Riders who learn scooter tricks hurt their shins and wreck floors long before they land a bar spin or a tail whip. They need a practice scooter without wheels or brake, for a trampoline or a carpet. It has a deck to stand on in socks and a T-shaped handlebar, and the two turn freely against each other. It must be kind to shins and must not harm the mat.

The product is mid-priced. Cost matters, but a handlebar that breaks or comes out of the deck is worse. We expect to sell 30,000 a year. It ships flat, and the buyer finishes it with hexagon keys. It is used in dry weather, in humid air, with lint and dust about.

We assemble and pack sports toys ourselves. Our regular suppliers cover metal tube, machining, castings, pressings and forgings, plastics and rubber, foam, timber, textiles, coatings, fasteners and print.

| Need | Target or limit |
|---|---|
| Deck length and width | 460–580 × 130–170 mm |
| Standing height | 45 mm at most |
| Overall height | 550–700 mm |
| Width over the handlebar | 390–490 mm |
| Mass | 950 g at most |
| Carton contents | within 700 × 500 × 100 mm |
| Rider | 100 kg; 1,000 N on the deck |
| Peak loads at the handlebar, front foot close behind it | 400 N down on the middle of one grip; 200 N forward or back; 500 N up; no lasting bend |
| Rotation | endless, both ways |
| Free play at the handlebar, new | 10 mm each way at most |
| Soft layer under every hard part | 6 mm at least |
| Replacement grips | standard 22.2 mm handlebar |
| Handlebar end covers | stay on under a 100 N pull |

**Design reasoning**

**A tall lever in a soft deck**

The deck has to be soft, yet a handlebar some 600 mm high must be rooted in it. That is the whole problem. With the crossbar's axis at 599 mm, 200 N fore and aft makes about 200 × 0.58 = 116 Nm at mid-deck. A 400 N push on the middle of one grip, 159 mm off centre, makes 64 Nm of twist along the deck. Foam can carry neither at a point, so something stiff must take both back to the rider's feet.

I set the deck at 520 × 150 × 40 mm, with the stem 75 mm behind the nose. It is cross-linked EVA foam, with 19 mm radii on its edges.

A flat panel is the obvious anchor. Where the front foot begins, 96 mm behind the stem, it can be about 94 mm wide if some 28 mm at each side of the deck is to stay soft. In 6 mm aluminium it has a section modulus of 94 × 6² / 6 = 564 mm³, so 116 Nm gives 206 MPa. That is close to yield, in a plate of 570 g. A solid nylon panel held to 30 MPa would be 16 mm thick and weigh over 700 g.

So I use the deck's depth: a hat-shaped beam of glass-filled nylon, closed by a flat sole into a box 24 mm deep. At the front foot its second moment is about 60,000 mm⁴, and 116,000 × 12.5 / 60,000 = 24 MPa. Moist nylon bears that. A 500 N pull with both feet far back asks for more. If the front one begins some 245 mm behind the stem, the beam bends there with 500 × 245 = 122,500 Nmm. Narrowed to 22 mm at the tail it would see 49 MPa, well beyond what it bears repeatedly. So it narrows only from 86 to 68 mm, at the price of some softness, and 122,500 × 12.6 / 54,000 = 29 MPa. Closing the box matters even more in twist. The open hat has a torsion constant near 1,200 mm⁴, the box over 100,000, and 64 Nm would simply wring the open one.

The sole lies 8 mm above the mat, and 8 mm of foam covers the crown, 5.5 mm in the sunk band of the tread. The sole is 100 mm wide at the stem and 82 mm at the tail. It presses with about 34,000 mm², so 1,400 N from rider and bar gives 0.04 MPa in the foam. It stops 92 mm short of the tail, which stays soft.

Both nylon pieces are injection moulded. The plate is black and the sole undyed, so a laser shines through the sole and welds it to the plate's brim and ribs without a bead. The foam halves are compression moulded and part at the bond face, 20 mm up. A pocket below and a pad above locate them on each other and shut the anchor in.

**Spinning freely without lifting out**

The swivel makes few turns, but hard ones. Ball bearings would need seals against lint, and they add cost and mass, so I choose two greased plain bearings. The lower one is an acetal cup on the stem's end, running in a socket in the anchor plate. The upper one is the bore of a nylon cover. Their centres are 36.5 mm apart, so 200 N at the bar puts 200 × 545.5 / 36.5 = 3.0 kN on the cup and 3.2 kN on the cover. A cover 20 mm taller would bring the cup's load down to 1.9 kN, but it would put 36 mm of hard dome above the deck, next to the shins. I keep it at 16 mm and accept some drag under a hard side load.

The cup is 37.75 mm in a 38.2 mm socket; the cover's bore is 32.1 mm on a 31.75 mm tube. The play has to absorb the scatter of mouldings and drawn tube, or the tightest pairs bind.

To hold the stem down I first consider a retaining ring. Its groove would take about a third of the tube's 2.4 mm wall all round, where the shear is 3 kN. A 10 mm steel cross pin is better. It lies fore and aft, square to the crossbar, so the tube's left and right flanks, which carry the shear of a fore-and-aft push, have no holes there. Its ends travel in a round chamber with 1 mm to spare and nothing to stop them. On a pull, a flat on the pin meets the end face of the cover's hub after 0.5 mm. At 500 N that contact sees about 13 MPa, or twice that if one end takes it all. The force goes on through two M5 screws into brass inserts in the plate.

A screw from below joins cup and pin. Cup and cover are the wear parts, and both can be replaced.

**The T**

The stem is 31.75 mm tube in 6061-T6 with a 2.4 mm wall. At the cover the push gives 109 Nm / 1,511 mm³ = 72 MPa, against a yield of 240. A 1.7 mm wall would do there, with 95 MPa, but at its pin holes I expect peaks close to yield. The thicker wall has 38% more section, which brings them to about 240 / 1.38 = 175 MPa. Steel tube with a 1.2 mm wall would weigh about 515 g against 340 g.

The crossbar must be 22.2 mm for standard grips. I take a 2.4 mm wall, because one bolt hole has to go through its underside. On the drilled section 64 Nm gives roughly 145 MPa; a 1.5 mm wall would see about 200, before any notch effect.

Welding the T would soften the alloy beside the weld, just where the bar is loaded most. Instead a die-cast A380 connector plugs into the stem and carries the bar in a saddle. An M8 bolt runs up through it into an aluminium insert inside the bar. At 20 Nm it clamps with about 20 / (0.2 × 0.008) = 12.5 kN, and it clamps only metal parts. I estimate that the saddle begins to open at 77 Nm, not far above the 64 Nm it must bear. With 12.5 × 64 / 77 = 10.4 kN it would open there, and the bolt's locking patch uses up some of the torque. So the torque must be set from clamp forces measured on samples.

Four M5 × 10 side screws hold the connector in the stem. The next length, 12 mm, would run into the bolt. They clamp only a thin wall and keep little preload, so they have a locking patch, as do the other screws and the bolt.

The grips are moulded TPE with a 21 mm bore, stretched onto the bar. Hard TPU ends cover the cut tube. Thin fins hold them in the bore, and a lip on the grip catches their bead.

**Making and joining**

At 30,000 a year, tools for the mouldings and the casting pay. The tubes are sawn, drilled in jigs and anodised. The pin is cold-headed, drilled, tapped and zinc plated; the bar insert is turned. Screws, bolt, washer and threaded inserts are bought.

The sole is welded on, the inserts are set hot, and the anchor is glued into the lower foam, then the upper foam over it. The crossbar gets its insert, connector, bolt, grips and ends. The stem gets cover, pin, cup and foot screw, in that order, then the connector. The buyer greases the joint, stands the stem in the deck and drives two screws with a 3 mm key.

**Against the brief**

- Deck 520 × 150 mm, standing height 40 mm: met.
- Height 615 mm over the grip flanges, width 440 mm: met.
- Mass: **missed**. It weighs about 1.4 kg against 950 g. The two tubes alone are 510 g, and the box beam adds much of the rest. I keep the loads and give up the mass. Beside the tubes, all the rest would have to shrink from 910 to 440 g, and I see no cheap way there: will the buyer take 1.4 kg, plus what the thicker ears and ribs below add?
- Carton: met. The T-bar is 604 × 440 × 73 mm, and the deck lies beside the stem.
- 1,000 N on the deck: not shown. It makes about 0.03 MPa on average under the sole, and about 0.1 MPa under one foot of 10,000 mm² on the soft tail. The foam's grade is still to be chosen, and must bear that without lasting set.
- Handlebar loads: **missed** until the joint's ears and ribs are thicker. The main sections hold by the sums above, but the details are to be tested. I expect peaks of about 175 MPa at the stem's pin holes, so these loads are peaks and not for endless cycles, and the stem must be proved under repeated pushes. The cover's screw ears, and the boss's ribs round its spigot, have a thin margin at 200 N. Both must be thicker, by amounts to be worked out from the way screws, spigot and ribs share the bearing loads, and proved under repeated pushes; that costs mass. The model that follows doesn't have these thicker ears and ribs, and they hold up its release. The sole's weld and the crossbar's fatigue life need samples. The stem's sawn end and the clamp's edges will bed in slightly.
- Endless rotation: met, both ways, as the pin's round chamber has no stop.
- Free play: met as drawn, at 0.4 × 544 / 43.5 + 0.2 = about 5 mm each way against 10. I estimate about 9 mm with both fits at their loosest, too near the limit to count on until the tolerances of tube, cover, cup and socket are set and summed.
- Soft layer: met, 8 mm under the sole.
- Standard grips: met, 22.2 mm.
- End covers: to be tested. I estimate 280 N when new and half of that once the plastic relaxes. Standard grips lack the lip, so the fins must also hold 100 N alone.
- Humid air, lint and dust: not shown. The tubes are anodised and the steel is zinc plated, but the cover's fit is open at the top. The joint must be run in lint and dust, and needs a felt ring there if it drags.
- Kind to shins and mat: not shown. The deck's edges are foam, but cover, stem and bar ends are hard. Knocks and drops must show which of them need padding.
- Price: not costed.

Two weaknesses remain. Under 200 N the bar gives about 21 mm, 6.5 mm of it in the stem, and more when the deck rests on foam alone. And the socket has no drain, since one would let grease out onto the mat, so the scooter must be kept out of rain and frost.

design.py (build123d, millimetres) builds the pieces and their assembly, and ends with product, the parts list, where each made piece names the folder of its shop programs. Its other words: bodies: what moves as one, the first standing still; joins: how the copies of a body hold; joints: a tree, each at 0 in the pose drawn; order: each copy with the way it comes from, and how far; show: about six seconds of the product at work; seat: steadied by a rider; carries: the load of its use; yearly: how many are made in a year; spec: the ratings, loads, sizes and flows of such a product.

FILE: design.py
"""Wheel-less trick scooter trainer: a foam deck and a T-bar that turn freely against each other."""
from math import asin, atan2, degrees, radians, tan

from build123d import *


# Deck of cross-linked EVA foam: the stem's axis is the centre of the nose
DECK_L, DECK_W, DECK_T, DECK_EDGE_R = 520, 150, 40, 19
SEAM_Z = DECK_T / 2
DECK_X = (DECK_W - DECK_L) / 2
FOAM_DRAFT, GLUE_GAP = 1.5, 0.1
BAND_W, BAND_DEPTH, BAND_FLANK, BAND_TAIL, RING_R = 18.5, 2.5, 25, 20, 55.5  # widths on the floor of band and ring
FIELD_X, FIELD_PITCH, FIELD_Y = -136, 81, 26.5
GROOVE_W, GROOVE_DEPTH, BLOCK_R = 2.5, 1.5, 3
# Grooves between the tread blocks: two points on each, from the middle of its field
FRONT_TREAD = [((-23, 43), (30, 29)), ((-28, 21), (30, 17)), ((-28, -4), (30, -10)), ((-30, -36), (30, -33)),
               ((-29, 25), (-3, 56)), ((-24, -56), (10, 55)), ((-6, -56), (24, -15))]
SLANT_TREAD = [((-30, -20), (20, -49)), ((-30, 3), (30, -33)), ((-30, 30), (30, 20)), ((-33, 62), (33, 42)),
               ((-24, -44), (21, 62)), ((-9, -55), (30, 16)), ((-32, 41), (-10, 59))]
MIDDLE_TREAD = [((-20, 48), (28, 39)), ((-30, 17), (30, 11)), ((-30, -11), (30, -22)), ((-30, -41), (30, -38)),
                ((-38, -56), (-22, -63)), ((-29, 19), (-2, 56)), ((-21, -59), (18, 50)), ((1, -61), (29, -17))]
TREADS = [FRONT_TREAD, SLANT_TREAD, MIDDLE_TREAD, SLANT_TREAD]

# Mouldings and screws
WALL, RIB, DRAFT, EDGE, CORNER_R = 3, 1.8, 0.6, 1, 0.8
SCREW_D, SCREW_PITCH, SCREW_CLEAR = 5, 0.8, 5.5
STEM_SCREW_L, COVER_SCREW_L, FOOT_SCREW_L = 10, 16, 16
PATCH = "with thread lock patch"  # polyamide, to DIN 267-28, on all screws and the bolt
# The usual headed M5 heat-set insert and its hole
INSERT_KNURL, INSERT_D, INSERT_L, INSERT_HEAD_D, INSERT_HEAD_H = 7.1, 6.5, 9.5, 7.9, 1.1
INSERT_HOLE, INSERT_HOLE_L, INSERT_SEAT_D = 6.4, 13, 8.2

# Stem: standard 1 1/4 inch scooter tube
STEM_D, STEM_TOP = 31.75, 584
STEM_WALL, STEM_FOOT, STEM_HOLE = 2.4, 13.5, 5.3  # the screws' holes are ISO 273 fine
STEM_BORE = STEM_D - 2 * STEM_WALL
STEM_L = STEM_TOP - STEM_FOOT
SCREW_DROPS = (11, 29)  # below the stem's top

# Swivel: the foot plug runs in the socket, the tube in the cover, the pin's flat under the cover's hub
RUN_PLAY, SOCKET_PLAY, END_PLAY, HUB_WALL, BEARING_L, SPIGOT_TAPER = 0.35, 0.45, 0.5, 4.5, 3, 4
BEARING_R = (STEM_D + RUN_PLAY) / 2
SPIGOT_R = BEARING_R + HUB_WALL  # at the tip of the taper that centres the cover without play
PIN_D, PIN_L, PIN_FLAT, PIN_CHAMFER, PIN_HOLE, PIN_HOLE_Z = 10, 38, 1.5, 0.5, 10.2, 28.5
PIN_Z = PIN_HOLE_Z - (PIN_HOLE - PIN_D) / 2  # the foot screw draws it down in its holes
THRUST_Z = PIN_Z + PIN_D / 2 - PIN_FLAT + END_PLAY
SOCKET_Z, JOURNAL_R = STEM_FOOT - WALL, STEM_D / 2 + WALL
SOCKET_R = JOURNAL_R + SOCKET_PLAY / 2
PLUG_H, PLUG_WALL, PLUG_SQUEEZE, PLUG_DRAW, HEAD_ROOM_D, HEAD_ROOM_H = 12, 2.2, 0.08, 0.1, 11, 4

# Anchor plate: a hat-shaped beam under both feet, which the welded sole closes to a box for the stem's bending and twist
SKIN, PLATE_L, SOLE_R, SOLE_TAIL_R = 2.5, 312, 50, 41  # PLATE_L: from the stem to the centre of the round tail
PLATE_Z, BRIM_Z = SOCKET_Z - SKIN, SOCKET_Z + SKIN  # the sole's underside and the brim's top; the weld lies midway
BEAM_R, BEAM_TAIL_R, BEAM_H, BEAM_DRAFT, BEAM_CROWN, ROOT_R = 43, 34, 19, 2, 3.2, 1.5
BEAM_TOP = BRIM_Z + BEAM_H
SOCKET_RIBS, CROSS_RIBS, CROSS_RIB_X, CROSS_RIB_PITCH = 8, 5, -185, 50  # inside the box, which they keep square
BOSS_R, BOSS_TOP, BOSS_RIBS, INSERT_BOSS_D, INSERT_RIB, INSERT_CORE_D = 37, 38, 12, 13, 7.9, 9.5
CORE_Y, PEG_H, PEG_WALL, PEG_PLAY = (SOCKET_R + BOSS_R) / 2, 2, 1.5, 0.3  # the sole's pegs locate in the cores under the inserts

# Joint cover
COVER_R, COVER_RIM_Z, COVER_TOP, LIP_R, CROWN_R, CROWN_Z, DOME_R = 36.5, 43.5, 56, 19, 22, 55, 36
COVER_SCREW_Y, EAR_TOP, NOTCH_W, NOTCH_FLARE, NOTCH_EDGE_R = 29.5, 42.5, 11, 2, 0.5
COVER_RIBS, NOTCH_WALL, TIE_X = 12, 1.5, 5.5
HUB_R = SPIGOT_R + (BOSS_TOP - THRUST_Z) * tan(radians(SPIGOT_TAPER))

# Crossbar: 22.2 standard handlebar tube
BAR_D, BAR_Z = 22.2, 599
BAR_WALL, BAR_L = 2.4, 430
BAR_BORE = BAR_D - 2 * BAR_WALL
BOLT_D, BOLT_PITCH, BOLT_L, BOLT_CLEAR = 8, 1.25, 60, 8.5  # tightened to 20 Nm
WASHER_D, WASHER_HOLE, WASHER_T = 16, 8.4, 1.6
BARREL_D, BARREL_L, BARREL_CHAMFER, BARREL_SINK, SLOT_W, SLOT_DEPTH = 17, 40, 1, 9, 2.5, 2.5
BARREL_Z = BAR_Z - (BAR_BORE - BARREL_D) / 2

# T-connector
COLLAR_D, COLLAR_H, HORN_D, HORN_H = 34, 2.5, 26, 12
SHANK_L, SHANK_PLAY, SHANK_RIB, SLEEVE_D, SCREW_BOSS_D, HORN_LIP, CAST_DRAFT = 38, 0.25, 5.5, 15, 10, 1.8, 3
SHANK_R = (STEM_BORE - SHANK_PLAY) / 2

# Grips
GRIP_D, GRIP_L, GRIP_Y, MOUTH_D, MOUTH_L = 27, 116.5, 101, 24.5, 2
GRIP_BORE = 21  # it stretches onto the 22.2 bar
RELIEF_L = 15  # under the flange the bore widens to the bar's size, so that the lip is not stretched
FLANGE_D, FLARE_AT, FLANGE_AT, FLANGE_END = 31.5, 106.5, 110, 114
GRIP_GROOVES, GRIP_PITCH, GRIP_FIRST, GRIP_GROOVE_W, GRIP_GROOVE_DEPTH, GRIP_FLANK = 33, 3, 5, 1, 0.6, 25
SPINES, SPINE_W, SPINE_FLAT = 4, 3, 0.15
GRIP_EDGE_R, SHOULDER_BULGE = 1.2, 0.6

# Bar ends
CAP_D, CAP_RISE, CAP_GAP = 25, 2.5, 0.3
CAP_RIM = GRIP_Y + GRIP_L - BAR_L / 2
FINS, FIN_PITCH, FIN_DEPTH, FIN_LAND, FIN_ROOT, CAP_WALL, CAP_DRAFT = 4, 4, 2, 0.7, 1, 1.6, 2
FIN_SQUEEZE, PILOT_PLAY, PILOT_L = 0.8, 0.5, 2  # the thin fins are larger than the raw tube's bore, the tapered pilot smaller
BEAD_R, BEAD_H = 13.3, 1.1  # snaps behind the grip's lip

UP = (Align.CENTER, Align.CENTER, Align.MIN)
DOWN = (Align.CENTER, Align.CENTER, Align.MAX)
SIDES = (Rot(90, 0, 0), Rot(-90, 0, 0))  # turn +Z to the near and to the far side


def lean(height, angle=DRAFT):
    """How far a drafted wall leans over its height."""
    return height * tan(radians(angle))


def facing_down(z):
    return Plane.XY.offset(z).reverse()


def corners(sketch, *points):
    return [sketch.vertices().sort_by_distance(point)[0] for point in points]


def teardrop(nose_r, tail_r, length):
    """A round nose about the origin and a smaller round tail toward -X, joined by straight flanks."""
    flank = degrees(asin((nose_r - tail_r) / length))
    with BuildSketch() as outline:
        with BuildLine():
            nose = CenterArc((0, 0), nose_r, -90 - flank, 180 + 2 * flank)
            tail = CenterArc((-length, 0), tail_r, 90 + flank, 180 - 2 * flank)
            Line(nose @ 1, tail @ 0)
            Line(tail @ 1, nose @ 0)
        make_face()
    return outline.sketch


def deck_half():
    """A plain half with its rounded edge, standing on the bond face."""
    with BuildPart() as half:
        with BuildSketch(Plane.XY.offset(SEAM_Z)):
            with Locations((DECK_X, 0)):
                SlotOverall(DECK_L, DECK_W)
        extrude(amount=DECK_T - SEAM_Z)
        fillet(half.edges().group_by(Axis.Z)[-1], DECK_EDGE_R)
    return half.part


def band():
    """The sunk band that winds between the tread fields from the tail to the front."""
    turn = FIELD_PITCH / 2
    tail_x = FIELD_X - (len(TREADS) - 0.5) * FIELD_PITCH
    with BuildSketch() as sketch:
        with BuildLine():
            leg = Line((tail_x, DECK_W / 2), (tail_x, -FIELD_Y))
            for side in (1, -1) * (len(TREADS) // 2):
                bend = JernArc(leg @ 1, leg % 1, turn, 180 * side)
                leg = PolarLine(bend @ 1, 2 * FIELD_Y, 90 * side)
            bend = JernArc(leg @ 1, leg % 1, turn, -90)
            PolarLine(bend @ 1, BAND_TAIL, 180)
            offset(amount=BAND_W / 2)
        make_face()
    return sketch.sketch


def tread_blocks(lines):
    """The blocks, with rounded corners, that the grooves of one field leave."""
    with BuildSketch() as cores:
        Rectangle(2 * FIELD_PITCH, 2 * DECK_W)
        for a, b in lines:
            with Locations(Location(a, degrees(atan2(b[1] - a[1], b[0] - a[0])))):
                Rectangle(4 * DECK_W, GROOVE_W + 2 * BLOCK_R, mode=Mode.SUBTRACT)
    return [Face(core.outer_wire().offset_2d(BLOCK_R)) for core in cores.faces()]


def rebate(floor, gap=0):
    """The plate's outline from the bond face down: the lower half's pocket, and the upper half's pad that locates in it"""
    grow = lean(SEAM_Z - PLATE_Z, FOAM_DRAFT) + gap
    with BuildPart() as pad:
        with BuildSketch(facing_down(SEAM_Z)):
            add(teardrop(SOLE_R + grow, SOLE_TAIL_R + grow, PLATE_L))
        extrude(amount=SEAM_Z - floor, taper=FOAM_DRAFT)
        fillet(pad.edges().group_by(Axis.Z)[0], EDGE)
    return pad.part


def beam(height=BEAM_H, sink=0, gap=0):
    """The plate's beam with its rounded crown and root, on a thin foot."""
    base, grow = Plane.XY.offset(BRIM_Z - sink), gap - sink
    with BuildPart() as ridge:
        with BuildSketch(base):
            add(teardrop(BEAM_R + 2 * SKIN, BEAM_TAIL_R + 2 * SKIN, PLATE_L))
        extrude(amount=-EDGE)
        with BuildSketch(base):
            add(teardrop(BEAM_R + grow, BEAM_TAIL_R + grow, PLATE_L))
        extrude(amount=height, taper=BEAM_DRAFT)
        fillet(ridge.faces().filter_by(Plane.XY).sort_by(Axis.Z)[1].inner_wires()[0].edges(), CORNER_R if sink else ROOT_R)
        fillet(ridge.edges().group_by(Axis.Z)[-1], ROOT_R + SKIN - sink)
    return ridge.part


def boss(top, gap=0):
    """The drafted boss with its rounded root, standing in the beam's crown."""
    r = BOSS_R + lean(BOSS_TOP - BEAM_TOP) + gap
    with BuildPart() as post:
        with BuildSketch(Plane.XZ) as section:
            Polygon((0, BEAM_TOP - EDGE), (r + EDGE, BEAM_TOP - EDGE), (r + EDGE, BEAM_TOP), (r, BEAM_TOP),
                    (r - lean(top - BEAM_TOP), top), (0, top), align=None)
            fillet(corners(section, (r, BEAM_TOP)), CORNER_R)
        revolve(axis=Axis.Z)
    return post.part


def boss_ribs(crown, depth, count):
    """The ribs and the inserts' posts on one face of the crown. Below it, the rib toward the tail is the beam's middle web."""
    with BuildPart() as ribs:
        with BuildSketch(crown):
            with PolarLocations(SOCKET_R, count):
                Rectangle(DECK_L, RIB + 2 * lean(depth), align=(Align.MIN, Align.CENTER))
        extrude(amount=depth, taper=DRAFT)
        with BuildSketch(crown):  # a wide rib ties each post to the boss's walls
            Rectangle(INSERT_RIB + 2 * lean(depth), 2 * (BOSS_R - SKIN))
        extrude(amount=depth, taper=DRAFT)
        with Locations(crown), Locations((0, COVER_SCREW_Y), (0, -COVER_SCREW_Y)):
            Cone(INSERT_BOSS_D / 2 + lean(depth), INSERT_BOSS_D / 2, depth, align=UP)
    return ribs.part


def make_upper_deck():
    top, winding = Plane.XY.offset(DECK_T), band()
    with BuildSketch() as islands:
        with Locations((DECK_X, 0)):
            Rectangle(DECK_L, 2 * FIELD_Y + FIELD_PITCH)
        add(winding, mode=Mode.SUBTRACT)
    fields = islands.faces().sort_by(Axis.X, reverse=True)[1:-1]
    with BuildPart() as deck:
        add(deck_half())
        with BuildSketch(top.offset(-BAND_DEPTH)):
            Circle(RING_R + BAND_W)
            Circle(RING_R, mode=Mode.SUBTRACT)
            add(winding)
        extrude(amount=BAND_DEPTH, taper=-BAND_FLANK, mode=Mode.SUBTRACT)
        for k, (field, lines) in enumerate(zip(fields, TREADS)):
            with BuildSketch(top):
                add(field)
                with Locations((FIELD_X - k * FIELD_PITCH, 0)):
                    add(tread_blocks(lines), mode=Mode.SUBTRACT)
            extrude(amount=-GROOVE_DEPTH, mode=Mode.SUBTRACT)
        add(rebate(BRIM_Z))
        add([beam(gap=GLUE_GAP), boss(DECK_T, GLUE_GAP)], mode=Mode.SUBTRACT)
    return deck.part


def make_lower_deck():
    with BuildPart() as deck:
        add(deck_half().mirror(Plane.XY.offset(SEAM_Z)))
        add(rebate(PLATE_Z, GLUE_GAP), mode=Mode.SUBTRACT)
    return deck.part


def make_anchor_plate():
    """The crown runs unbroken round the socket: the boss is cored from above it, the beam from below."""
    ring_r, depth, chamber_z, roof = HUB_R + SKIN, BOSS_TOP - BEAM_TOP, SOCKET_Z + PLUG_H, BEAM_TOP - BEAM_CROWN
    with BuildPart() as pockets:
        with BuildSketch(Plane.XZ) as section:
            Polygon((ring_r + lean(depth), BEAM_TOP), (BOSS_R - SKIN - lean(depth), BEAM_TOP), (BOSS_R - SKIN, BOSS_TOP), (ring_r, BOSS_TOP), align=None)
            fillet(section.vertices().group_by(Axis.Y)[0], CORNER_R)
        revolve(axis=Axis.Z)
        add(boss_ribs(Plane.XY.offset(BEAM_TOP), depth, BOSS_RIBS), mode=Mode.SUBTRACT)
    with BuildPart() as hollow:
        add(beam(roof - SOCKET_Z, SKIN))
        Cone(ring_r - lean(BEAM_TOP), ring_r, BEAM_TOP, align=UP, mode=Mode.SUBTRACT)
        add(boss_ribs(facing_down(roof), roof - PLATE_Z, SOCKET_RIBS), mode=Mode.SUBTRACT)
        with BuildSketch(Plane.XY.offset(roof)):
            with Locations((CROSS_RIB_X, 0)), GridLocations(CROSS_RIB_PITCH, 0, CROSS_RIBS, 1):
                Rectangle(RIB + 2 * lean(roof - PLATE_Z), DECK_W)
        extrude(amount=PLATE_Z - roof, taper=DRAFT, mode=Mode.SUBTRACT)
    with BuildPart() as plate:
        with BuildSketch(Plane.XY.offset(SOCKET_Z)):
            add(teardrop(SOLE_R, SOLE_TAIL_R, PLATE_L))
        extrude(amount=SKIN)
        fillet(plate.edges().group_by(Axis.Z)[-1], EDGE)
        add([beam(), boss(BOSS_TOP)])
        add([pockets.part, hollow.part], mode=Mode.SUBTRACT)
        with BuildSketch(Plane.XZ) as recess:  # the plug's socket and the pin's chamber, each with a lead-in
            Polygon((0, SOCKET_Z), (SOCKET_R - lean(EDGE), SOCKET_Z), (SOCKET_R + lean(PLUG_H - 2 * EDGE), chamber_z - EDGE),
                    (SPIGOT_R - lean(THRUST_Z - chamber_z), chamber_z), (SPIGOT_R, THRUST_Z), (HUB_R - lean(EDGE / 2, SPIGOT_TAPER), BOSS_TOP - EDGE / 2),
                    (HUB_R + EDGE / 2, BOSS_TOP), (0, BOSS_TOP), align=None)
        revolve(axis=Axis.Z, mode=Mode.SUBTRACT)
        with Locations((0, COVER_SCREW_Y, BOSS_TOP), (0, -COVER_SCREW_Y, BOSS_TOP)):
            CounterBoreHole(INSERT_HOLE / 2, INSERT_SEAT_D / 2, INSERT_HEAD_H, INSERT_HOLE_L)
        with BuildSketch(Plane.XY.offset(SOCKET_Z)):  # coring under the inserts
            with PolarLocations(CORE_Y, 2, 90):
                Circle(INSERT_CORE_D / 2)
        extrude(amount=BOSS_TOP - INSERT_HOLE_L - SKIN - SOCKET_Z, taper=DRAFT, mode=Mode.SUBTRACT)
    return plate.part


def make_anchor_sole():
    """Closes the beam and the socket from below, and bears on the foam with its whole flat face."""
    with BuildPart() as sole:
        with BuildSketch(Plane.XY.offset(PLATE_Z)):
            add(teardrop(SOLE_R, SOLE_TAIL_R, PLATE_L))
        extrude(amount=SKIN)
        fillet(sole.edges().group_by(Axis.Z)[0], EDGE)
        with BuildSketch(Plane.XY.offset(SOCKET_Z)):
            with PolarLocations(CORE_Y, 2, 90):
                Circle((INSERT_CORE_D - PEG_PLAY) / 2)
                Circle((INSERT_CORE_D - PEG_PLAY) / 2 - PEG_WALL, mode=Mode.SUBTRACT)
        extrude(amount=PEG_H)
    return sole.part


def cover_notches(width, floor):
    """The two screw notches, which flare out to the rim, down to their floor."""
    r = width / 2 + lean(COVER_TOP - floor)
    with BuildPart() as notches:
        with BuildSketch(facing_down(COVER_TOP)):
            with PolarLocations(COVER_SCREW_Y + NOTCH_W, 2, 90):
                add(teardrop(r + NOTCH_FLARE, r, NOTCH_W))
        extrude(amount=COVER_TOP - floor, taper=DRAFT)
    return notches.part


def make_joint_cover():
    """The thick hub is the upper bearing, the spigot that centres it, and the unbroken track for the pin."""
    rim_r, roof, land = COVER_R - WALL, CROWN_Z - WALL, COVER_TOP - EDGE - BEARING_L
    ribs = [Rot(0, 0, 360 * k / COVER_RIBS) for k in range(COVER_RIBS // 2) if 4 * k != COVER_RIBS]
    with BuildPart() as room:  # coring between hub, rim, ribs and ears
        with BuildSketch(Plane.XZ) as section:
            with BuildLine():
                dome = RadiusArc((rim_r - lean(EAR_TOP - BOSS_TOP), EAR_TOP), (HUB_R + lean(roof - BOSS_TOP), roof), -DOME_R)
                Polyline(dome @ 1, (HUB_R, BOSS_TOP), (rim_r, BOSS_TOP), dome @ 0)
            make_face()
            fillet(section.vertices().sort_by(Axis.Y)[-2:], CORNER_R)
        revolve(axis=Axis.Z)
        add(cover_notches(NOTCH_W + 2 * NOTCH_WALL, BOSS_TOP), mode=Mode.SUBTRACT)
        with BuildSketch(facing_down(roof)):
            with Locations(ribs):
                Rectangle(2 * COVER_R, RIB + 2 * lean(roof - BOSS_TOP))
            with Locations((TIE_X, 0), (-TIE_X, 0)):  # tie the ears to the hub
                Rectangle(WALL, 2 * COVER_SCREW_Y)
        extrude(amount=roof - BOSS_TOP, taper=DRAFT, mode=Mode.SUBTRACT)
    with BuildPart() as cover:
        with BuildSketch(Plane.XZ):
            with BuildLine():
                dome = RadiusArc((COVER_R, COVER_RIM_Z), (CROWN_R, CROWN_Z), -DOME_R)
                Polyline(dome @ 1, (LIP_R, COVER_TOP), (BEARING_R + EDGE, COVER_TOP), (BEARING_R, COVER_TOP - EDGE), (BEARING_R, land),
                         (BEARING_R + lean(land - THRUST_Z), THRUST_Z), (SPIGOT_R - EDGE, THRUST_Z), (SPIGOT_R + lean(EDGE, SPIGOT_TAPER), THRUST_Z + EDGE),
                         (HUB_R, BOSS_TOP), (COVER_R + lean(COVER_RIM_Z - BOSS_TOP), BOSS_TOP), dome @ 0)
            make_face()
        revolve(axis=Axis.Z)
        add(cover_notches(NOTCH_W, EAR_TOP), mode=Mode.SUBTRACT)
        crown = cover.faces().filter_by(GeomType.REVOLUTION).sort_by(SortBy.AREA)[-1]
        fillet(crown.edges().filter_by(GeomType.CIRCLE, reverse=True), NOTCH_EDGE_R)
        add(room.part, mode=Mode.SUBTRACT)
        with Locations((0, COVER_SCREW_Y, EAR_TOP), (0, -COVER_SCREW_Y, EAR_TOP)):
            Hole(SCREW_CLEAR / 2, EAR_TOP - BOSS_TOP)
    return cover.part


def make_stem():
    with BuildPart() as stem:
        with BuildSketch():
            Circle(STEM_D / 2)
            Circle(STEM_BORE / 2, mode=Mode.SUBTRACT)
        extrude(amount=STEM_L)
        with BuildSketch(Plane.XZ):
            with Locations([(0, STEM_L - drop) for drop in SCREW_DROPS]):
                Circle(STEM_HOLE / 2)
        extrude(amount=STEM_D, both=True, mode=Mode.SUBTRACT)
        with BuildSketch(Plane.YZ):  # the pin lies square to the crossbar, so that the flanks which carry the fore-and-aft shear stay whole
            with Locations((0, PIN_HOLE_Z - STEM_FOOT)):
                Circle(PIN_HOLE / 2)
        extrude(amount=STEM_D, both=True, mode=Mode.SUBTRACT)
    return stem.part


def cross_tapped(d, length, edge, thread):
    """A chamfered rod along Y with a thread across its middle."""
    with BuildPart() as rod:
        Cylinder(d / 2, length, rotation=(90, 0, 0))
        chamfer(rod.edges().filter_by(GeomType.CIRCLE), edge)
        Cylinder(thread / 2, d, mode=Mode.SUBTRACT)
    return rod.part


def make_cross_pin():
    """Its round side lies in the stem's holes, its flat slides under the cover."""
    with BuildPart() as pin:
        add(cross_tapped(PIN_D, PIN_L, PIN_CHAMFER, SCREW_D))
        split(bisect_by=Plane.XY.offset(PIN_D / 2 - PIN_FLAT), keep=Keep.BOTTOM)
    return pin.part

def make_bar_insert():
    """A long screwdriver in the slot pushes it in and turns its countersunk thread over the bar's hole."""
    with BuildPart() as barrel:
        add(cross_tapped(BARREL_D, BARREL_L, BARREL_CHAMFER, BOLT_D))
        with Locations((0, 0, -BARREL_D / 2)):
            Cone(BARREL_SINK / 2, 0, BARREL_SINK / 2, align=UP, mode=Mode.SUBTRACT)
        with Locations((0, -BARREL_L / 2, 0)):
            Box(SLOT_W, 2 * SLOT_DEPTH, BARREL_D, mode=Mode.SUBTRACT)
    return barrel.part

def make_foot_plug():
    """A cup over the stem's end, on its running face: the lower bearing and its wear part. The screw draws the post up to the pin."""
    post_r, step_r, step = SCREW_CLEAR / 2 + PLUG_WALL, HEAD_ROOM_D / 2 + PLUG_WALL, HEAD_ROOM_H + PLUG_WALL
    cup_r, ring_r, post_h = (STEM_D - PLUG_SQUEEZE) / 2, SHANK_R - PLUG_WALL, PIN_Z - PIN_D / 2 - PLUG_DRAW - SOCKET_Z
    with BuildPart() as plug:
        with BuildSketch(Plane.XZ) as section:
            Polygon((HEAD_ROOM_D / 2 + lean(HEAD_ROOM_H), 0), (JOURNAL_R - EDGE, 0), (JOURNAL_R, EDGE), (JOURNAL_R + lean(PLUG_H - EDGE), PLUG_H),
                    (cup_r + EDGE, PLUG_H), (cup_r, PLUG_H - EDGE), (cup_r, WALL),
                    (SHANK_R, WALL), (SHANK_R - lean(step), PLUG_H - WALL), (ring_r, PLUG_H - WALL), (ring_r - lean(step), WALL),
                    (step_r + lean(step), WALL), (step_r, step), (post_r + lean(post_h), step), (post_r, post_h),
                    (SCREW_CLEAR / 2 + lean(post_h), post_h), (SCREW_CLEAR / 2, HEAD_ROOM_H), (HEAD_ROOM_D / 2, HEAD_ROOM_H), align=None)
            fillet(corners(section, (ring_r, WALL), (step_r, WALL), (step_r, step), (post_r, step)), CORNER_R)
        revolve(axis=Axis.Z)
    return plug.part


def screw_places(radius):
    """The four side screws, from the stem's top and facing outward."""
    return [Pos(0, 0, -drop) * side * Pos(0, 0, radius) for side in SIDES for drop in SCREW_DROPS]


def connector_body():
    """Without its holes. The collar's underside is z = 0: the plug hangs below it, the saddle stands above."""
    with BuildPart() as pockets:  # coring between web, rib, discs and bosses
        with BuildSketch(Plane.XZ.offset(-SHANK_R)) as windows:
            with Locations((0, -SHANK_L / 2)):
                Rectangle(STEM_D, SHANK_L - 2 * WALL)
            Rectangle(SHANK_RIB, 2 * SHANK_L, mode=Mode.SUBTRACT)
            with Locations([(0, -drop) for drop in SCREW_DROPS]):
                Circle(SCREW_BOSS_D / 2, mode=Mode.SUBTRACT)
            fillet(windows.vertices(), CORNER_R)
        extrude(amount=SHANK_R - WALL / 2, taper=CAST_DRAFT)
        mirror(about=Plane.XZ)
        Cylinder(SLEEVE_D / 2, SHANK_L, align=DOWN, mode=Mode.SUBTRACT)
    lip_r, slope = HORN_D / 2 - HORN_LIP, lean(HORN_H, CAST_DRAFT)
    with BuildPart() as body:
        with BuildSketch(Plane.XZ) as section:  # a groove in the saddle leaves a seat round the bolt and one at each end
            Polygon((0, -SHANK_L), (SHANK_R - EDGE, -SHANK_L), (SHANK_R, EDGE - SHANK_L), (SHANK_R, 0),
                    (COLLAR_D / 2, lean(COLLAR_D / 2 - SHANK_R, CAST_DRAFT)), (COLLAR_D / 2, COLLAR_H), (HORN_D / 2, HORN_H),
                    (lip_r, HORN_H), (lip_r - slope, 0), (SLEEVE_D / 2, 0), (SLEEVE_D / 2 - slope, HORN_H), (0, HORN_H), align=None)
            fillet(corners(section, (lip_r - slope, 0), (SLEEVE_D / 2, 0)), CORNER_R)
        revolve(axis=Axis.Z)
        add(pockets.part, mode=Mode.SUBTRACT)
        with Locations((0, 0, BAR_Z - STEM_TOP)):  # saddle
            Cylinder(BAR_D / 2, 2 * COLLAR_D, rotation=(90, 0, 0), mode=Mode.SUBTRACT)
    return body.part


def make_t_connector():
    with BuildPart() as connector:
        add(connector_body())
        Hole(BOLT_CLEAR / 2)
        with Locations(screw_places(SHANK_R)):  # tapped: the screws draw the stem's wall tight on their bosses
            Cylinder(SCREW_D / 2, SHANK_R, align=DOWN, mode=Mode.SUBTRACT)
    return connector.part


def make_crossbar():
    with BuildPart() as bar:
        with BuildSketch(Plane.XZ):
            Circle(BAR_D / 2)
            Circle(BAR_BORE / 2, mode=Mode.SUBTRACT)
        extrude(amount=BAR_L / 2, both=True)
        Cylinder(BOLT_CLEAR / 2, BAR_D, align=DOWN, mode=Mode.SUBTRACT)
    return bar.part


def make_grip():
    """Along Z from its bevelled mouth: ring grooves between four plain spines, and a flange whose lip keeps the bar end in."""
    r, seat, lip_r = GRIP_D / 2, GRIP_L - CAP_RIM, CAP_D / 2 + CAP_GAP
    groove_w, ribbed = GRIP_GROOVE_W + 2 * lean(GRIP_GROOVE_DEPTH, GRIP_FLANK), GRIP_GROOVES * GRIP_PITCH
    with BuildPart() as grip:
        with BuildSketch(Plane.XZ) as outline:
            with BuildLine():
                side = Polyline((lip_r, GRIP_L), (lip_r, seat + BEAD_H), (BEAD_R, seat + BEAD_H), (BEAD_R, seat), (BAR_D / 2, seat),
                                (GRIP_BORE / 2, seat - RELIEF_L), (GRIP_BORE / 2, EDGE),
                                (BAR_D / 2, 0), (MOUTH_D / 2, 0), (r, MOUTH_L), (r, FLARE_AT), (FLANGE_D / 2, FLANGE_AT), (FLANGE_D / 2, FLANGE_END))
                SagittaArc(side @ 1, side @ 0, -SHOULDER_BULGE)
            make_face()
            fillet(corners(outline, (r, MOUTH_L), (r, FLARE_AT), (FLANGE_D / 2, FLANGE_AT), (FLANGE_D / 2, FLANGE_END)), GRIP_EDGE_R)
            with Locations([(r, GRIP_FIRST + k * GRIP_PITCH) for k in range(GRIP_GROOVES)]):
                Trapezoid(groove_w, 2 * GRIP_GROOVE_DEPTH, 90 - GRIP_FLANK, rotation=90, mode=Mode.SUBTRACT)
        revolve(axis=Axis.Z)
        with BuildSketch(Plane.XY.offset(GRIP_FIRST - GRIP_PITCH / 2)):
            with PolarLocations(r - SPINE_FLAT, SPINES):
                Rectangle(2 * GRIP_GROOVE_DEPTH, SPINE_W, align=(Align.MAX, Align.CENTER))
        extrude(amount=ribbed)
    return grip.part


def make_bar_end():
    """On the bar's end face: a hard domed head that covers the cut tube, and a shank with thin fins, as moulded, that is knocked into it."""
    fin_r, pilot_r, length = (BAR_BORE + FIN_SQUEEZE) / 2, (BAR_BORE - PILOT_PLAY) / 2, (FINS + 1) * FIN_PITCH
    root_r, hollow_r = fin_r - FIN_DEPTH, fin_r - FIN_DEPTH - CAP_WALL
    back = FIN_PITCH - FIN_ROOT
    fin = ((root_r, back), (fin_r, back), (fin_r, back + FIN_LAND), (root_r, FIN_PITCH))
    fins = [(r, -k * FIN_PITCH - drop) for k in range(FINS) for r, drop in fin]
    pilot = ((root_r, PILOT_L - length), (pilot_r, PILOT_L - length), (pilot_r, PILOT_L - FIN_LAND - length), (root_r, -length))
    with BuildPart() as cap:
        with BuildSketch(Plane.XZ) as section:
            with BuildLine():
                dome = TangentArc((0, CAP_RIM + CAP_RISE), (CAP_D / 2, CAP_RIM), tangent=(1, 0))
                Polyline(dome @ 1, (CAP_D / 2, BEAD_H), (BEAD_R, BEAD_H), (BEAD_R, BEAD_H - CAP_GAP),
                         (CAP_D / 2 + CAP_GAP, lean(CAP_D / 2 - fin_r, CAP_DRAFT)), (fin_r, 0), (root_r, 0), *fins, *pilot,
                         (hollow_r, -length), (hollow_r - lean(length), CAP_WALL), (0, CAP_WALL), dome @ 0)
            make_face()
            fillet(corners(section, (hollow_r, CAP_WALL)), CORNER_R)
        revolve(axis=Axis.Z)
    return cap.part


def screw(d, length, head_d, head_h, rim_h, crown_d, key):
    """A bought screw: a head with a hexagon socket on z = 0, the shank below."""
    with BuildPart() as part:
        with BuildSketch(Plane.XZ):
            with BuildLine():
                dome = SagittaArc((head_d / 2, rim_h), (crown_d / 2, head_h), -(head_h - rim_h) / 6)
                Polyline(dome @ 1, (0, head_h), (0, -length), (d / 2 - 0.6, -length), (d / 2, 0.6 - length), (d / 2, 0), (head_d / 2, 0), dome @ 0)
            make_face()
        revolve(axis=Axis.Z)
        with BuildSketch(Plane.XY.offset(head_h)):
            RegularPolygon(key / 2, 6, major_radius=False)
        extrude(amount=-0.55 * head_h, mode=Mode.SUBTRACT)
    return part.part


def make_button_screw(length):
    return screw(SCREW_D, length, head_d=9.5, head_h=2.75, rim_h=0.4, crown_d=3.8, key=3)


def make_centre_bolt():
    return screw(BOLT_D, BOLT_L, head_d=13, head_h=8, rim_h=7.2, crown_d=11.6, key=6)


def make_washer():
    with BuildPart() as washer:
        Cylinder(WASHER_D / 2, WASHER_T, align=UP)
        Hole(WASHER_HOLE / 2)
    return washer.part


def make_threaded_insert():
    """Without the knurl that melts into the boss"""
    with BuildPart() as insert:
        Cylinder(INSERT_HEAD_D / 2, INSERT_HEAD_H, align=DOWN)
        Cylinder(INSERT_D / 2, INSERT_L, align=DOWN)
        Hole(SCREW_D / 2)
    return insert.part


if __name__ == "__main__":
    grip, bar_end, insert = make_grip(), make_bar_end(), make_threaded_insert()
    stem_screw, cover_screw = make_button_screw(STEM_SCREW_L), make_button_screw(COVER_SCREW_L)
    cover_holes = [Pos(0, y, BOSS_TOP) for y in (-COVER_SCREW_Y, COVER_SCREW_Y)]
    head, bolt_seat = Pos(0, 0, STEM_TOP), Pos(0, 0, STEM_TOP - SHANK_L - WASHER_T)
    assembly = Compound(children=[
        Location() * make_lower_deck(),  # Lower deck-1
        Location() * make_upper_deck(),  # Upper deck-1
        Location() * make_anchor_plate(),  # Anchor plate-1
        Location() * make_anchor_sole(),  # Anchor sole-1
        Location() * make_joint_cover(),  # Joint cover-1
        *[hole * insert for hole in cover_holes],  # Threaded insert
        *[hole * Pos(0, 0, EAR_TOP - BOSS_TOP) * cover_screw for hole in cover_holes],  # Cover screw
        Pos(0, 0, STEM_FOOT) * make_stem(),  # Stem-1
        Pos(0, 0, PIN_Z) * Rot(0, 0, 90) * make_cross_pin(),  # Cross pin-1
        Pos(0, 0, SOCKET_Z) * make_foot_plug(),  # Foot plug-1
        Pos(0, 0, SOCKET_Z + HEAD_ROOM_H) * Rot(180, 0, 0) * make_button_screw(FOOT_SCREW_L),  # Foot screw-1
        head * make_t_connector(),  # T-connector-1
        *[head * place * stem_screw for place in screw_places(STEM_D / 2)],  # Stem screw
        Pos(0, 0, BAR_Z) * make_crossbar(),  # Crossbar-1
        Pos(0, 0, BARREL_Z) * make_bar_insert(),  # Bar insert-1
        bolt_seat * make_washer(),  # Washer-1
        bolt_seat * Rot(180, 0, 0) * make_centre_bolt(),  # Centre bolt-1
        *[Pos(0, 0, BAR_Z) * side * Pos(0, 0, GRIP_Y) * Rot(0, 0, 180 / SPINES) * grip for side in SIDES],  # Grip
        *[Pos(0, 0, BAR_Z) * side * Pos(0, 0, BAR_L / 2) * bar_end for side in SIDES],  # Bar end
    ])

UPWARD, DOWNWARD, NEAR, FAR, FRONT = [0, 0, 1], [0, 0, -1], [0, -1, 0], [0, 1, 0], [1, 0, 0]
product = {
    "name": "Wheel-less trick scooter trainer",
    "yearly": 30000,
    "pieces": {
        # Both deck halves are cross-linked EVA foam with a matt moulded skin
        "Lower deck": {"folder": "lower_deck", "material": "foam", "finish": "#262626 rubber"},
        "Upper deck": {"folder": "upper_deck", "material": "foam", "finish": "#262626 rubber"},
        "Anchor plate": {"folder": "anchor_plate", "material": "PA6-GF30", "finish": "black plastic"},
        "Anchor sole": {"folder": "anchor_sole", "material": "PA6-GF30", "finish": "#d9d2bd plastic"},  # undyed, so that the welding laser shines through it
        "Joint cover": {"folder": "joint_cover", "material": "PA6-GF30", "finish": "black plastic"},
        "Stem": {"folder": "stem", "material": "aluminium 6061-T6", "finish": "aluminium"},  # clear anodised, as is the crossbar
        "Cross pin": {"folder": "cross_pin", "material": "cold-heading steel C10C", "finish": "zinc steel"},
        "Foot plug": {"folder": "foot_plug", "material": "acetal (POM)", "finish": "black plastic"},
        "T-connector": {"folder": "t_connector", "material": "aluminium A380", "finish": "black paint"},
        "Crossbar": {"folder": "crossbar", "material": "aluminium 6061-T6", "finish": "aluminium"},
        "Bar insert": {"folder": "bar_insert", "material": "aluminium 6061-T6", "finish": "aluminium"},
        "Grip": {"folder": "grip", "material": "TPE", "finish": "black plastic"},
        "Bar end": {"folder": "bar_end", "material": "TPU", "finish": "black plastic"},  # 55 Shore D: the fins spring back, the head resists the tube's edge
        "Threaded insert": {"bought": f"headed brass heat-set insert M{SCREW_D}, {INSERT_L} long, knurl {INSERT_KNURL}, for a {INSERT_HOLE} hole",
                            "material": "brass", "finish": "brass", "grams": 1.3,
                            "threads": [{"male": False, "d": SCREW_D, "pitch": SCREW_PITCH, "from": [0, 0, 0], "to": [0, 0, -INSERT_L]}]},
        "Cover screw": {"bought": f"ISO7380 M{SCREW_D}x{COVER_SCREW_L} {PATCH}", "finish": "zinc steel"},
        "Stem screw": {"bought": f"ISO7380 M{SCREW_D}x{STEM_SCREW_L} {PATCH}", "finish": "zinc steel"},
        "Foot screw": {"bought": f"ISO7380 M{SCREW_D}x{FOOT_SCREW_L} {PATCH}", "finish": "zinc steel"},
        "Centre bolt": {"bought": f"ISO4762 M{BOLT_D}x{BOLT_L} {PATCH}", "finish": "zinc steel"},
        "Washer": {"bought": f"ISO7089 M{BOLT_D}", "finish": "zinc steel"},
    },
    "bodies": {
        "deck": ["Lower deck-1", "Upper deck-1", "Anchor plate-1", "Anchor sole-1", "Joint cover-1"],
        "bar": ["Stem-1", "Cross pin-1", "Foot plug-1", "Foot screw-1", "T-connector-1", "Crossbar-1", "Bar insert-1", "Washer-1", "Centre bolt-1",
                "Grip-1", "Grip-2", "Bar end-1", "Bar end-2", *[f"Stem screw-{k}" for k in range(1, 5)]],
    },
    "joins": [
        ["Upper deck-1", "Lower deck-1", "glue"], ["Anchor plate-1", "Lower deck-1", "glue"], ["Anchor plate-1", "Upper deck-1", "glue"],
        # The sole is laser-welded to the plate's brim, socket, middle web, ribs and posts
        ["Anchor sole-1", "Anchor plate-1", "weld"], ["Anchor sole-1", "Lower deck-1", "glue"],
        # The inserts are heat-set: pressed in hot, so that the nylon flows into their knurl
        *[[f"Threaded insert-{k}", "Anchor plate-1", "press"] for k in (1, 2)],
        ["Foot plug-1", "Stem-1", "press"],
        *[[f"Bar end-{k}", "Crossbar-1", "press"] for k in (1, 2)], *[[f"Bar end-{k}", f"Grip-{k}", "snap"] for k in (1, 2)],
        ["Grip-1", "Crossbar-1", "press"], ["Grip-2", "Crossbar-1", "press"],  # stretched on, and drawn as moulded
    ],
    # A greased plain bearing that turns all round; it also lifts by END_PLAY until the pin meets the cover
    "joints": [{"name": "swivel", "type": "hinge", "on": "deck", "moves": "bar", "at": [0, 0, PIN_Z], "axis": UPWARD}],
    "order": [
        {"put": ["Lower deck-1"]},
        {"group": "anchor", "steps": [
            {"put": ["Anchor plate-1"]},
            {"put": ["Anchor sole-1"], "from": DOWNWARD, "travel": 10},
            {"put": ["Threaded insert-1", "Threaded insert-2"], "from": UPWARD, "travel": 15}]},
        {"put": ["@anchor"], "from": UPWARD, "travel": 30},
        {"put": ["Upper deck-1"], "from": UPWARD, "travel": 40},
        {"group": "handlebar", "steps": [
            {"put": ["Crossbar-1"]},
            {"put": ["Bar insert-1"], "from": NEAR, "travel": 250},
            {"put": ["T-connector-1"], "from": DOWNWARD, "travel": 30},
            {"put": ["Washer-1"], "from": DOWNWARD, "travel": 20},
            {"put": ["Centre bolt-1"], "from": DOWNWARD, "travel": 75},
            {"put": ["Grip-1"], "from": NEAR, "travel": 125},
            {"put": ["Grip-2"], "from": FAR, "travel": 125},
            {"put": ["Bar end-1"], "from": NEAR, "travel": 25},
            {"put": ["Bar end-2"], "from": FAR, "travel": 25}]},
        {"group": "T-bar", "steps": [
            {"put": ["Stem-1"]},
            {"put": ["Joint cover-1"], "from": DOWNWARD, "travel": 50},
            {"put": ["Cross pin-1"], "from": FRONT, "travel": 65},
            {"put": ["Foot plug-1"], "from": DOWNWARD, "travel": 20},
            {"put": ["Foot screw-1"], "from": DOWNWARD, "travel": 25},
            {"put": ["@handlebar"], "from": UPWARD, "travel": 60},
            {"put": ["Stem screw-1", "Stem screw-2"], "from": NEAR, "travel": 20},
            {"put": ["Stem screw-3", "Stem screw-4"], "from": FAR, "travel": 20}]},
        {"put": ["@T-bar"], "from": UPWARD, "travel": 40},
        {"put": ["Cover screw-1", "Cover screw-2"], "from": UPWARD, "travel": 30},
    ],
    "show": [{"move": {"swivel": 40}, "seconds": 0.8}, {"move": {"swivel": -40}, "seconds": 1}, {"move": {"swivel": 360}, "seconds": 2.2},
             {"move": {"swivel": 0}, "seconds": 2}],
    "carries": [{"on": ["Upper deck-1"], "newtons": 1000}, {"on": ["Grip-1", "Grip-2"], "newtons": 400}],
    "seat": "Upper deck-1",  # the rider stands on it
    "spec": {
        "size": [520, 440, 610], "grams": 950,
        "loads": [{"on": "Crossbar-1", "newtons": 500, "way": UPWARD, "at": [0, 0, BAR_Z]},
                  {"on": "Crossbar-1", "newtons": 200, "way": [1, 0, 0], "at": [0, 0, BAR_Z]},
                  {"on": "Grip-1", "newtons": 400, "way": DOWNWARD, "at": [0, -GRIP_Y - GRIP_L / 2, BAR_Z]}],
    },
}
